**Product brief: short chain with snap hook**

**Who needs it and why**
- Farmers, smallholders and stable owners. They hold a gate shut, tether an animal or hang up a bag.
- They pass the chain round a post and clip it to a ring, a bar or the chain itself, one-handed and without tools.

**What it is**
- A short link chain with a sprung snap hook at one end.
- Volume: 100,000 a year.

**Size and mass**
- At least 550 mm long when pulled straight.
- The loop can be closed anywhere along the chain, in steps of 35 mm or less.
- Everything feeds through a 50 mm hole in a board or fence.
- No more than 400 g.

**What it must fit**
- Rings and bars up to 10 mm thick.
- Its own chain, at any point along it.

**Loads**
- Working load 1,570 N (160 kg) along the chain with the hook shut, without permanent bending.
- Must not come apart below 5,600 N.
- Not for lifting goods or people, or for fall protection.

**Handling**
- A thumb opens the hook with no more than 20 N at the middle of the gate.
- The gate shuts by itself from any position.

**Duty and environment**
- 50,000 openings over ten years.
- Left outdoors in rain and mud. No red rust for five years, except where parts rub.

# The design

**1. What the brief asks of the metal**

The chain is pulled along its length, but a hook is pulled off-centre, so the hook decides the strength. I size everything for the 1,570 N (160 kg) asked. The hook must also pass through the chain's own links, so rod and link are chosen together.

**2. A long link that the hook can enter**

- Short-link chain gives finer steps. With 18 mm inside length and 5 mm wire, though, the two neighbours leave only 18 − 10 = 8 mm, which is no play for an 8 mm hook.
- I choose links 28 mm long and 11 mm wide inside. Mid-chain, 18 mm of length stays free and the rod has 3 mm of play across. The loop adjusts in 28 mm steps.
- The wire is 5 mm, in S235. One link weighs 84.3 mm × 19.6 mm² × 0.00785 g/mm³ = 13 g, so twenty weigh 260 g. The same inside size in 6 mm wire comes to 19 g a link, or 388 g before the hook is added. In 4 mm wire the bending modulus halves (0.8³ = 0.51).
- Each side carries 785 N over 19.6 mm², or 40 MPa. The round ends also bend and are stressed more, so the welded chain is proof loaded to 3,150 N.
- Twenty links measure 570 mm over their ends. Seventeen would just reach 550 mm with the hook; three more leave a tail to hold.

**3. A gate that carries load**

The bowl has a 16 mm centre-line radius. It is 24 mm wide inside and 40 mm outside, and passes the 50 mm hole. Filling that hole would need a 21 mm radius and add 31% to the bending.

- *Gate as a mere closure.* The spine then takes everything. At 1,570 N an 8 mm rod sees 1,570 × 16 / 50.3 + 31 = 530 MPa, above the 355 MPa yield of S355. Bringing the bending down to 265 MPa takes at least 9.9 mm rod, which leaves 1.1 mm of play in a link.
- *Gate latched into the nose.* The gate becomes a tie across the mouth. I estimate that it takes 500 to 550 N of the 1,570 N. The spine's moment falls to 1,570 × 16 − 500 × 32 = 9,100 N mm, or 181 MPa in bending. With direct pull and the effect of the curve, I estimate a peak of about 265 MPa.

I take the second, in 8 mm S355 rod. S235 would yield at that peak.

**4. The catch in the nose**

- The gate ends in a T-shaped key: a neck 2.4 mm thick and a wedge-shaped head. The neck drops into a 2.8 mm slot in the nose, and its floor is the shut stop.
- The head lies behind two teeth with 0.15 mm of play. Unloaded, it moves freely. From about 400 N the bowl has spread enough for the teeth to take hold.
- The bearing faces are square to the gate, so load does not push it open. The slot's mouth flares to about 5 mm and gathers a neck that is up to 1.3 mm off-centre.
- The key's lower corner passes the tooth closely: √(31.46² − 2.2²) = 31.38 mm from the pivot, measured along the shut gate, against 31.3 mm. Both rivet holes are therefore reamed in jigs that locate on the tooth and the key, within 0.05 mm.

**5. Hinge and spring inside an 8 mm bar**

- The body ends in a 3.2 mm tongue, and the gate has a fork with a 3.4 mm slot. A 3 mm rivet joins them. At 550 N in double shear it sees 550 / (2 × 7.07) = 39 MPa.
- A torsion spring round the rivet would share the tongue's width. Two coils of 0.9 mm wire take 1.8 mm and leave 1.4 mm of tongue. I put a compression spring in a 4.9 mm bore along the gate instead.
- A flat pusher carries its force to a seat on the tongue, 3.8 mm from the rivet's axis. The spring rate is about 10.3 N/mm, so the force is 24 N shut (2.3 mm compressed) and 48 N open (2.4 mm more).
- The closing moment when shut is 24 / cos 23° × 3.8 = 99 N mm. It is about 135 halfway and 107 fully open. The gate's own weight turns it with less than 2 N mm.
- The gate swings 40°, until its tip meets the spine. The spring is then 14.6 mm long; its 14 coils are solid at 12.6 mm, or about 13.5 mm with unground ends.
- The open mouth is about 11.5 mm wide. Beyond the sweep of the gate's tip the bowl keeps 37.1 + 12 − 34.6 = 14.5 mm, so a 10 mm bar does not block the gate.

**6. The eye**

The rod bends back through a kink into an eye 13 mm wide inside, which leaves the 5 mm link wire loose. A short step is trimmed into the outside of the kink. It leaves about 6 mm of the 8 mm rod, so the stress there has to be worked out too. The end link goes on through the gate, so hook and chain are made separately.

**7. Weather**

Steel pieces get 12 µm of zinc. The spring is stainless 304: it sits hidden in a bore that gets wet, and it needs no plating. Water leaves through the fork.

**Making, at 100,000 a year**

- **Link (2 million):** wire bent to an open C, closed through its neighbour and resistance butt welded. The joint is midway along a straight side, where electrodes reach it.
- **Hook body:** rod bent on a wire former, with all bends in one plane. A transfer press shaves the tongue and trims seat, nose and step. The rivet hole is then drilled and reamed. Each end has 1 mm to trim.
- **Gate:** cut from the same size of rod, pressed with straight-through cuts, then drilled and reamed. The bore leaves a 0.85 mm wall on the inner side.
- **Rivet:** cold headed from C10C in one blow.
- **Pusher:** blanked from 0.8 mm DC01 strip.
- **Spring:** coiled from 0.9 mm stainless wire, 4.5 mm outside, 12 active coils, 19.3 mm free.

**Assembly**

1. Form, thread, close and weld the links, twenty to a chain; proof load and plate the chains.
2. Put the spring into the gate's bore, then the pusher with its stem in the spring.
3. Set the fork over the tongue, pressing the pusher back until the holes line up.
4. Insert the rivet and spread its tail without pinching the fork.
5. Check that the gate shuts from fully open, from halfway and from just off the nose.
6. Clip the hook onto the end link and draw it on until the link hangs in the eye.

**Check against the brief**

- **Length, 550 mm:** met, 570 + 80 − 13 = 637 mm.
- **Steps, 35 mm:** met, 28 mm.
- **50 mm hole:** met, the hook is 40 mm wide.
- **Mass, 400 g:** met, about 325 g.
- **10 mm bar:** met, with an opening of about 11.5 mm.
- **Own chain:** met, 8 mm rod in an 11 × 18 mm space.
- **Thumb force, 20 N:** met, 135 / 14 = 10 N at its highest, and an estimated 13 N with friction.
- **Shuts by itself:** to be tested, also with mud in the catch; the moment stays at 99 N mm or more before friction.
- **1,570 N without set:** to be tested, on hook and chain.
- **5,600 N:** to be tested. I expect the key to let go first, at around 6,300 N, so the margin is thin: its neck and the teeth must first be calculated at 5,600 N.
- **50,000 openings:** to be tested; I estimate 100,000 for the spring.
- **Five years without rust:** to be tested; I estimate six or more for the zinc.
- **Not for lifting or fall protection:** open; the model has no marking yet, and a stamp or tag must say it.

**Weak spots that stay open**

- With the gate held open, the bowl starts to yield at about 860 N. The hook must be loaded only when shut, and the marking has to include this.
- Nothing locks the gate, and the end link can come off through it. The buyer must be asked whether that will do for tethering; if not, the gate needs a lock.
- The key's clearance past the tooth depends on the reaming jigs. Two holes 0.05 mm out can use up 0.1 mm, and only 0.08 mm is there. The spring takes up the rivet's play toward the nose, which helps; the whole chain of tolerances, zinc included, is to be added up before release.

design.py (build123d, millimetres) builds the pieces and their assembly, and ends with product, the parts list, where each made piece names the folder of its shop programs. Its other words: bodies: what moves as one, the first standing still; joins: how the copies of a body hold; joints: a tree, each at 0 in the pose drawn; stops: copies that meet at the end of a range; followers: pushed along until they touch; springs: their two ends; order: each copy with the way it comes from, and how far; show: about six seconds of the product at work; set: formed after fitting; pushed: stays until it is moved on; carries: the load of its use; yearly: how many are made in a year; spec: the ratings, loads, sizes and flows of such a product; turn: leaves its place by turning; aside: pushed off its place meanwhile; tolerances: datums, sizes and fits that matter, by piece.

FILE: design.py
"""Welded link chain, 5 x 28, with a spring snap hook, 80 x 8."""
from math import acos, asin, atan2, degrees, radians, sin, sqrt, tan

from build123d import *


def polar(length, angle):
    return Vector(length, 0).rotate(Axis.Z, angle)


def heading(v):
    return degrees(atan2(v.Y, v.X))


# Link: X runs along it, and the weld is on the +Y side
WIRE = 5
PITCH, INSIDE_WIDTH = 28, 11
WELD_D, WELD_WIDTH = 5.7, 2.4
LINK_R = (INSIDE_WIDTH + WIRE) / 2
LINK_SIDE = PITCH - INSIDE_WIDTH

# Hook: the origin is where the rivet crosses the gate's axis, X runs to the nose and Y inward
ROD, TRIM = 8, 1  # the cut rod is this much too long at a trimmed end
NOSE_X = 28
BOWL_X, BOWL_R, BOWL_ANGLE = 33.5, 16, 201
KINK_R = 9.5  # the tightest bend that the rod bears; the step outside it is cut and not pressed
CREASE_ALONG, CREASE_OUT, CREASE_ANGLE, CREASE_R = 40.5, 20.2, 60, 0.8  # foot of that step, from the bowl's centre
EYE_R = 10.5
LEG, LEG_ANGLE = 9, 15
BOWL = Vector(BOWL_X, BOWL_R)
CREASE = BOWL + Vector(CREASE_ALONG, -CREASE_OUT).rotate(Axis.Z, BOWL_ANGLE)
EYE = polar(-LEG, LEG_ANGLE) + polar(EYE_R, LEG_ANGLE + 90)
BOWL_TO_EYE = (EYE - BOWL).rotate(Axis.Z, -BOWL_ANGLE)
KINK_ANGLE = degrees(acos((BOWL_R + BOWL_TO_EYE.Y + KINK_R) / (EYE_R + KINK_R)))
SPINE = BOWL_TO_EYE.X - (EYE_R + KINK_R) * sin(radians(KINK_ANGLE))
EYE_ANGLE = 360 + LEG_ANGLE - BOWL_ANGLE + KINK_ANGLE

# Hinge: the gate's fork on the body's tongue
RIVET_D, RIVET_HOLE = 3, 3.1
HEAD_D, HEAD_H, HEAD_R = 4.2, 0.8, 0.5
GRIP, LAND = 6.8, 4.8  # across and along the flats that the rivet's heads sit on
TONGUE, TONGUE_R, SHOULDER = 3.2, 4.5, 4.4
SEAT, SEAT_R, SEAT_SLOPE, LIP, LIP_ANGLE = polar(3.8, 67), 0.5, 30, 0.6, 40  # the pusher's seat leaves 1.75 of metal beside the rivet hole
FORK, FORK_R, FORK_X, FORK_HEEL, FORK_BEVEL = 3.4, 4, 5, 50, 25  # the cheeks guide the key to within 0.9 sideways

# Catch: a T-shaped key on the gate lies in a slot and a cross notch of the nose
SEAM, SEAM_RELIEF = 0.4, 4  # room for the gate's outer corner to swing past the nose
NOTCH, NOTCH_R, RAMP_ANGLE = Vector(31.3, -0.3), 0.4, 48
TOOTH_Y, TOOTH_LEAD = 2.2, 15  # the tooth is square to the gate, so load draws the gate shut, and its top leans back to lead the key in
KEY_TIP, KEY_Y, KEY_HEEL, KEY_PLAY = 34.4, 0.6, 0.35, 0.15  # the play closes at about 400 N, and the gate then shares the pull
NECK, KEY_R = 2.4, 0.4  # the neck on the slot's floor is the shut stop
NOSE_SLOT, MOUTH_Y, MOUTH_ANGLE = 2.8, 1.2, 30  # the slot's flared mouth gathers the neck from 1.3 to either side
KEY_X = NOTCH.X + KEY_PLAY
GATE_END = NOSE_X - SEAM
TIP = Vector(KEY_TIP, ROD / 2)
TO_SPINE = BOWL_R - ROD / 2 - BOWL.rotate(Axis.Z, -BOWL_ANGLE).Y
SWING = BOWL_ANGLE - 180 + degrees(asin(TO_SPINE / TIP.length)) - heading(TIP)

# Spring and pusher
BORE, BORE_Y, DRILL_POINT = 4.9, 0.7, 118
SPRING_D, SPRING_WIRE, SPRING_COILS = 4.5, 0.9, 12
SPRING_X, SPRING_FITTED, SPRING_FREE = 8, 17, 19.3
STRIP, CORNER_R = 0.8, 0.4
BLADE_W, COLLAR_W, COLLAR_L, STEM_W, STEM_L = 2, 4.5, 1.2, 1.6, 2
SPRING_FOOT = Vector(SPRING_X, BORE_Y)
SPRING_TOP = Vector(SPRING_X + SPRING_FITTED, BORE_Y)
POINT_SLOPE = 1 / tan(radians(DRILL_POINT / 2))
BORE_TIP = SPRING_TOP.X + SPRING_D / 2 * POINT_SLOPE
PUSHER_ANGLE = heading(SPRING_FOOT - SEAT)
PUSHER_L = (SPRING_FOOT - SEAT).length + STRIP / 2 * tan(radians(PUSHER_ANGLE))  # the collar's edge meets the spring
PUSHER_TIP = sqrt(SEAT_R**2 - (STRIP / 2) ** 2)

HOOK_POSE = (-0.3, -74.2, 8.6, -134, 6, 177)
LINK_POSES = [
    (10.3, -65, 10.5, -163, -8, 48), (25.9, -52.5, 6.8, 90, 0, 32), (27.8, -32.1, 8, -126, 16, 17), (17.2, -17, 10.1, -33, 2, -64),
    (-5, -5.8, 7, 169, 9, 21), (-25.9, -9.2, 7.6, 15, 0, 39), (-43.3, -1.1, 8.1, -70, -6, -35), (-48.3, 21.9, 7.7, 91, -3, -36),
    (-34.3, 22.7, 10, 178, -6, 55), (-11.6, 24.8, 7.7, -170, 5, -33), (-1.8, 34.5, 12.3, -158, -17, -48), (11.3, 39.5, 7.3, 142, 0, 36),
    (34, 30.5, 6.6, 178, 0, -27), (53.4, 43.1, 8.6, 56, -4, -43), (55.7, 67.2, 9.6, 114, -10, 43), (51.4, 80, 7.2, -27, -3, -32),
    (28.1, 86.6, 5.7, 177, 7, -14), (16, 93.4, 10.1, -155, -20, -30), (3.3, 85.8, 7.9, 164, 7, -26), (-20.2, 89, 7.9, 7, 3, -38),
]


def make_link():
    with BuildPart() as link:
        with BuildSketch(mode=Mode.PRIVATE) as oval:
            SlotCenterToCenter(LINK_SIDE, 2 * LINK_R)
        with BuildSketch(Plane.YZ):
            with Locations((LINK_R, 0)):
                Circle(WIRE / 2)
        sweep(path=oval.wire())
        with BuildSketch():  # band of the butt weld
            with BuildLine():
                skin = LINK_R + WIRE / 2
                band = ThreePointArc((-WELD_WIDTH / 2, skin), (0, LINK_R + WELD_D / 2), (WELD_WIDTH / 2, skin))
                Polyline(band @ 1, (WELD_WIDTH / 2, LINK_R), (-WELD_WIDTH / 2, LINK_R), band @ 0)
            make_face()
        revolve(axis=Axis((0, LINK_R, 0), (1, 0, 0)))
    return link.part


def gap_outline():
    """What is trimmed away between the rod's ends: round the tongue, into the pusher's seat, up the nose and through its notch."""
    with BuildLine(mode=Mode.PRIVATE) as outline:
        slope = SEAT + polar(SEAT_R, -90 - SEAT_SLOPE)
        toe = -SEAT_SLOPE + degrees(asin(slope.dot(polar(1, 90 - SEAT_SLOPE)) / TONGUE_R))  # where the slope meets the round end
        end = CenterArc((0, 0), TONGUE_R, -80, 80 + toe)
        flank = Line(end @ 1, slope)
        seat = TangentArc(slope, SEAT + polar(SEAT_R, LIP_ANGLE + 90), tangent=flank % 1)
        lip = PolarLine(seat @ 1, LIP, LIP_ANGLE)
        ramp, tooth = NOTCH + polar(ROD, RAMP_ANGLE), Vector(NOTCH.X, TOOTH_Y)
        lead = tooth + polar(2.5, 90 + TOOTH_LEAD)
        Polyline(lip @ 1, lip @ 1 + polar(2, LIP_ANGLE + 90), ramp + Vector(-2, 2), ramp)
        FilletPolyline(ramp, NOTCH, tooth, radius=NOTCH_R)
        Polyline(tooth, lead, (NOSE_X, lead.Y), (NOSE_X, -ROD), ((end @ 0).X, -ROD), end @ 0)
    return outline.wire()


def crease_outline():
    with BuildLine(mode=Mode.PRIVATE) as outline:
        step = FilletPolyline(CREASE - polar(ROD, BOWL_ANGLE), CREASE, CREASE + polar(ROD, BOWL_ANGLE - CREASE_ANGLE), radius=CREASE_R)
        Line(step @ 1, step @ 0)
    return outline.wire()


def slot_corners():
    """Section of the nose's slot, in Y and Z."""
    mouth = Vector(MOUTH_Y, NOSE_SLOT / 2)
    half = [Vector(KEY_Y, NOSE_SLOT / 2), mouth, mouth + polar(ROD / 2, MOUTH_ANGLE)]
    return [(p.X, -p.Y) for p in half] + [(p.X, p.Y) for p in reversed(half)]


def make_hook_body():
    with BuildPart() as body:
        with BuildLine():
            nose = Line((NOSE_X - TRIM, 0), (BOWL_X, 0))
            bowl = JernArc(nose @ 1, nose % 1, BOWL_R, BOWL_ANGLE)
            spine = PolarLine(bowl @ 1, SPINE, BOWL_ANGLE)
            kink = JernArc(spine @ 1, spine % 1, KINK_R, -KINK_ANGLE)
            eye = JernArc(kink @ 1, kink % 1, EYE_R, EYE_ANGLE)
            PolarLine(eye @ 1, LEG + TONGUE_R + TRIM, LEG_ANGLE)
        with BuildSketch(Plane.YZ.offset(NOSE_X - TRIM)):
            Circle(ROD / 2)
        sweep()
        with Locations(Rot(Z=LEG_ANGLE)):  # flats of the tongue
            with Locations((-SHOULDER, 0, (TONGUE + ROD) / 2), (-SHOULDER, 0, -(TONGUE + ROD) / 2)):
                Box(2 * ROD, ROD + 2, ROD, align=(Align.MIN, Align.CENTER, Align.CENTER), mode=Mode.SUBTRACT)
        Hole(RIVET_HOLE / 2)
        with BuildSketch():  # both ends, and the step at the kink
            make_face(gap_outline().edges())
            make_face(crease_outline().edges())
        extrude(amount=ROD, both=True, mode=Mode.SUBTRACT)
        with BuildSketch(Plane.YZ.offset(NOSE_X)):  # slot of the nose
            Polygon(*slot_corners(), align=None)
        extrude(amount=KEY_X - NOSE_X, mode=Mode.SUBTRACT)
    return body.part


def fork_outline():
    """From the outer side round the rivet, and along the bevel that lets the gate swing."""
    with BuildLine(mode=Mode.PRIVATE) as outline:
        under = polar(FORK_R, -90 - FORK_HEEL)
        Line(under + polar(3, -FORK_HEEL), under)
        end = TangentArc(under, polar(FORK_R, 180 - FORK_BEVEL), tangent=polar(1, 180 - FORK_HEEL))
        PolarLine(end @ 1, 4, 90 - FORK_BEVEL)
    return outline.wire()


def key_outline():
    """Seam, underside and ramp of the key."""
    with BuildLine(mode=Mode.PRIVATE) as outline:
        root, heel = Vector(GATE_END, KEY_Y), Vector(KEY_X + KEY_HEEL, KEY_Y)
        FilletPolyline(root - polar(6, 90 - SEAM_RELIEF), root, heel, radius=KEY_R)
        PolarLine(heel, 6, RAMP_ANGLE)
    return outline.wire()


def make_gate():
    with BuildPart() as gate:
        with BuildSketch(Plane.YZ.offset(KEY_TIP)):
            Circle(ROD / 2)
        extrude(amount=-KEY_TIP - FORK_R - TRIM)
        with BuildSketch():  # side outline
            with BuildLine():
                fork, key = fork_outline(), key_outline()
                add([fork, key])
                Line(fork @ 0, key @ 0)
                Line(fork @ 1, key @ 1)
            make_face()
        extrude(amount=ROD, both=True, mode=Mode.INTERSECT)
        with Locations((GATE_END, 0, (NECK + ROD) / 2), (GATE_END, 0, -(NECK + ROD) / 2)):  # neck of the key
            Box(KEY_X - GATE_END, 2 * ROD, ROD, align=(Align.MIN, Align.CENTER, Align.CENTER), mode=Mode.SUBTRACT)
        with Locations((FORK_X, 0)):  # slot of the fork
            Box(2 * ROD, 2 * ROD, FORK, align=(Align.MAX, Align.CENTER, Align.CENTER), mode=Mode.SUBTRACT)
        with Locations((0, 0, (GRIP + ROD) / 2), (0, 0, -(GRIP + ROD) / 2)):  # flats for the rivet's heads
            Box(LAND, ROD, ROD, mode=Mode.SUBTRACT)
        with BuildSketch():  # bore for the spring
            with Locations((BORE_TIP, BORE_Y)):
                Polygon((0, 0), (-BORE / 2 * POINT_SLOPE, BORE / 2), (-KEY_TIP, BORE / 2), (-KEY_TIP, 0), align=None)
        revolve(axis=Axis(SPRING_TOP, (1, 0, 0)), mode=Mode.SUBTRACT)
        Hole(RIVET_HOLE / 2)
    return gate.part


def make_rivet():
    with BuildPart() as rivet:
        Cylinder(RIVET_D / 2, GRIP)
        with Locations((0, 0, (GRIP + HEAD_H) / 2), (0, 0, -(GRIP + HEAD_H) / 2)):
            Cylinder(HEAD_D / 2, HEAD_H)
        rims = rivet.edges().filter_by(GeomType.CIRCLE).sort_by(Axis.Z)
        fillet([rims[0], rims[-1]], HEAD_R)
    return rivet.part


def make_spring():
    with BuildPart() as spring:
        with BuildSketch():
            Circle(SPRING_D / 2)
            Circle(SPRING_D / 2 - SPRING_WIRE, mode=Mode.SUBTRACT)
        extrude(amount=SPRING_FITTED)
    return spring.part


def pusher_corners():
    """Blade, collar and stem."""
    collar = PUSHER_L - COLLAR_L
    half = [(PUSHER_L + STEM_L, STEM_W), (PUSHER_L, STEM_W), (PUSHER_L, COLLAR_W), (collar, COLLAR_W), (collar, BLADE_W), (-PUSHER_TIP, BLADE_W)]
    return [(x, w / 2) for x, w in half] + [(x, -w / 2) for x, w in reversed(half)]


def make_pusher():
    with BuildPart() as pusher:
        with BuildSketch() as blank:
            Polygon(*pusher_corners(), align=None)
            fillet(blank.vertices(), CORNER_R)
        extrude(amount=STRIP / 2, both=True)
    return pusher.part


def lying(x, y, z, yaw, pitch, roll):
    return Pos(x, y, z) * Rot(Z=yaw) * Rot(Y=pitch) * Rot(X=roll)


HOOK = lying(*HOOK_POSE)
LINKS = {n: lying(*pose) for n, pose in enumerate(LINK_POSES, 1)}

if __name__ == "__main__":
    link = make_link()
    assembly = Compound(children=[
        HOOK * make_hook_body(),  # Hook body-1
        HOOK * make_gate(),  # Gate-1
        HOOK * make_rivet(),  # Rivet-1
        HOOK * Pos(SPRING_FOOT) * Rot(Y=90) * make_spring(),  # Spring-1
        HOOK * Pos(SEAT) * Rot(Z=PUSHER_ANGLE) * Rot(X=90) * make_pusher(),  # Pusher-1
        *[place * link for place in LINKS.values()],  # Link
    ])


def at(place, *point):
    return (place * Pos(*point)).position


def way(place, *move):
    return at(place, *move) - place.position


def swivel(body, on, point, axis):
    return {"name": body, "type": "ball", "on": on, "moves": body, "at": point, "axis": Vector(axis).normalized(), "slack": True}


# Where each link swings on the one before, in its own X and Y, and about the upright unless it has an axis here.
BEARINGS = {2: (-10, 0), 3: (10, 4), 4: (15, 0), 5: (-13, 2), 6: (12, -6), 7: (12, 2), 8: (-12, -2), 9: (11, -2), 10: (14, 4), 11: (5, 4),
            12: (2, 3), 13: (12, -2), 14: (-14, 2), 15: (-12, 4), 16: (5, -3), 17: (-11, 4), 18: (-5, 5), 19: (-7, -4), 20: (11, 0)}
AXES = {17: (0, 1, 0), 20: (-3, 0, -2)}

# Each link goes on open and is then closed and welded. In its own axes: the way it comes from, and the point, axis and angle of a last turn.
THREADING = {
    17: [(-1, -1, 2), (3, -1), (-2, 0, -1), 70], 16: [(-1, -3, 0)], 15: [(-3, -2, 0), (6, 2), (0, 0, 1), -60], 14: [(1, -2, 0)],
    13: [(1, -4, 0), (-8, 0), (0, 0, 1), 30], 12: [(-1, -3, 0)], 11: [(-1, -3, 0)], 10: [(2, -2, -1), (-2, 3), (1, 1, 3), 60],
    9: [(-1, -3, 0)], 8: [(-3, 0, -1), (6, 0), (0, 0, 1), -110], 7: [(-1, -3, 0)], 6: [(-1, -2, -1)], 5: [(0, -1, 0)],
    4: [(-1, -3, 0)], 3: [(4, -4, 1), (-8, 0), (0, 0, 1), 50], 2: [(1, -3, 0)], 1: [(-1, -3, 0)],
    19: [(3, 1, 0), (-6, 0), (0, 0, 1), 110], 20: [(0, -1, 0), (-8, 0), (0, 0, 1), -20],
}

# The hook's way off the end link, in its own axes: a turn, then straight moves
CLIP_AT, CLIP_AXIS, CLIP_ANGLE = (-9, -2, -1), (3, 3, 7), -66
CLIP_MOVES = [(-16, 3, 0), (-36, -3, 0), (21, 5, 0), (0, 40, 0)]


def turned(place, point, axis, angle):
    return {"turn": {"at": at(place, *point), "axis": way(place, *axis).normalized(), "angle": angle}}


def threaded(n, source, *turn):
    return {"put": [f"Link-{n}"], "from": way(LINKS[n], *source).normalized(), "travel": 60} | (turned(LINKS[n], *turn) if turn else {})


def swung(angles):
    return {f"link {n}.turn": angle for n, angle in angles.items()}


ALONG, INWARD, ACROSS = way(HOOK, 1, 0, 0), way(HOOK, 0, 1, 0), way(HOOK, 0, 0, 1)
ZINC = "zinc steel"
HOLE_POSITION, SHUT_STOP = 0.1, ((NOSE_X + NOTCH.X) / 2, KEY_Y, 0)
WORKING_LOAD, PULL = 1570, (BOWL - EYE).normalized()

product = {
    "name": "Chain with snap hook",
    "yearly": 100000,
    "pieces": {
        "Link": {"folder": "link", "material": "mild steel S235", "finish": ZINC, "set": True},  # closed, then butt welded to itself
        "Hook body": {"folder": "hook_body", "material": "structural steel S355", "finish": ZINC},
        "Gate": {"folder": "gate", "material": "structural steel S355", "finish": ZINC},
        "Rivet": {"folder": "rivet", "material": "cold-heading steel C10C", "finish": ZINC, "set": True},
        "Spring": {"folder": "spring", "material": "stainless steel 304", "finish": "stainless steel"},
        "Pusher": {"folder": "pusher", "material": "steel DC01", "finish": ZINC},
    },
    "bodies": {**{f"link {n}": [f"Link-{n}"] for n in LINKS}, "hook": ["Hook body-1"], "gate": ["Gate-1", "Rivet-1", "Spring-1"], "pusher": ["Pusher-1"]},
    "joins": [["Rivet-1", "Gate-1", "stake"]],  # the tail is spun over, so the shank stays free in the tongue
    "joints": [
        swivel("hook", "link 1", at(HOOK, EYE + polar(EYE_R, 225)), (1, 4, 3)),
        *[swivel(f"link {n}", f"link {n - 1}", at(LINKS[n], *point), AXES.get(n, (0, 0, 1))) for n, point in BEARINGS.items()],
        {"name": "gate", "type": "hinge", "on": "hook", "moves": "gate", "at": HOOK.position, "axis": ACROSS, "range": [0, SWING]},
        # The pusher's tip rocks in the open seat, where only the spring holds it down; the gate's bore takes its collar along
        {"name": "pusher", "type": "turn-slide", "on": "hook", "moves": "pusher", "at": at(HOOK, SEAT), "axis": way(HOOK, polar(1, (LIP_ANGLE - SEAT_SLOPE) / 2)),
         "about": ACROSS, "range": {"slide": [-0.1, 0.5], "turn": [-1, SWING - PUSHER_ANGLE]}},
    ],
    "followers": [{"joint": "pusher.slide", "between": ["Pusher-1", "Hook body-1"], "toward": -1},
                  {"joint": "pusher.turn", "between": ["Pusher-1", "Gate-1"], "pushed": True}],
    "springs": [{"copy": "Spring-1", "from": ["pusher", at(HOOK, SPRING_FOOT)], "to": ["gate", at(HOOK, SPRING_TOP)]}],
    "stops": [{"joint": "gate", "at": end, "between": ["Gate-1", "Hook body-1"]} for end in (0, SWING)],
    "carries": [{"on": ["Link-20"], "newtons": WORKING_LOAD, "way": way(LINKS[20], -1, 0, 0)},
                {"on": ["Hook body-1"], "newtons": WORKING_LOAD, "way": way(HOOK, PULL)}],
    "spec": {"grams": 325, "use": "outdoor",
             "loads": [{"on": "Hook body-1", "newtons": WORKING_LOAD, "way": way(HOOK, PULL), "at": at(HOOK, BOWL + PULL * (BOWL_R - ROD / 2))},
                       {"joint": "gate", "newtons": 100}]},
    "tolerances": {  # the rivet holes are reamed in jigs that locate on tooth and key, which keeps the key's play
        "Hook body": {"datums": [SHUT_STOP, (NOTCH.X, MOUTH_Y, ROD / 3), (-SHOULDER / 2, 0, TONGUE / 2)],
                      "features": [{"at": (0, 0, 0), "size": "H8", "position": HOLE_POSITION}]},
        "Gate": {"datums": [SHUT_STOP, (KEY_X, MOUTH_Y, ROD / 3), (FORK_X / 2, -ROD / 3, FORK / 2)],
                 "features": [{"at": (0, 0, side * ROD / 3), "size": "H8", "position": HOLE_POSITION} for side in (1, -1)]},
    },
    "order": [
        {"put": ["Link-18"]},
        *[threaded(n, *how) for n, how in THREADING.items()],
        {"group": "snap hook", "steps": [
            {"put": ["Gate-1"]},
            {"put": ["Spring-1"], "from": -ALONG, "travel": 30},
            {"put": ["Pusher-1"], "from": -ALONG, "travel": 15},
            {"put": ["Hook body-1"], "from": -INWARD, "travel": 10, "aside": {"Pusher-1": way(HOOK, polar(0.8, PUSHER_ANGLE))}},
            {"put": ["Rivet-1"], "from": ACROSS, "travel": 12},
        ]},
        {"put": ["@snap hook"], "path": [way(HOOK, Vector(move).rotate(Axis((0, 0, 0), CLIP_AXIS), CLIP_ANGLE)) for move in CLIP_MOVES],
         **turned(HOOK, CLIP_AT, CLIP_AXIS, CLIP_ANGLE)},
    ],
    "show": [
        {"move": {"hook.turn": 19, **swung({2: -72, 3: -27, 4: -71, 6: 32, 8: 45, 10: -23, 13: -61, 14: -87, 15: -81, 17: 6, 20: 65})}, "seconds": 2.5},
        {"move": {"gate": SWING}, "seconds": 1},
        {"move": swung({6: 20, 8: 43, 14: -77}), "seconds": 1},
        {"move": swung({6: 11, 8: 46, 14: -66}), "seconds": 1},
        {"move": {"gate": 0}, "seconds": 0.5},
    ],
}
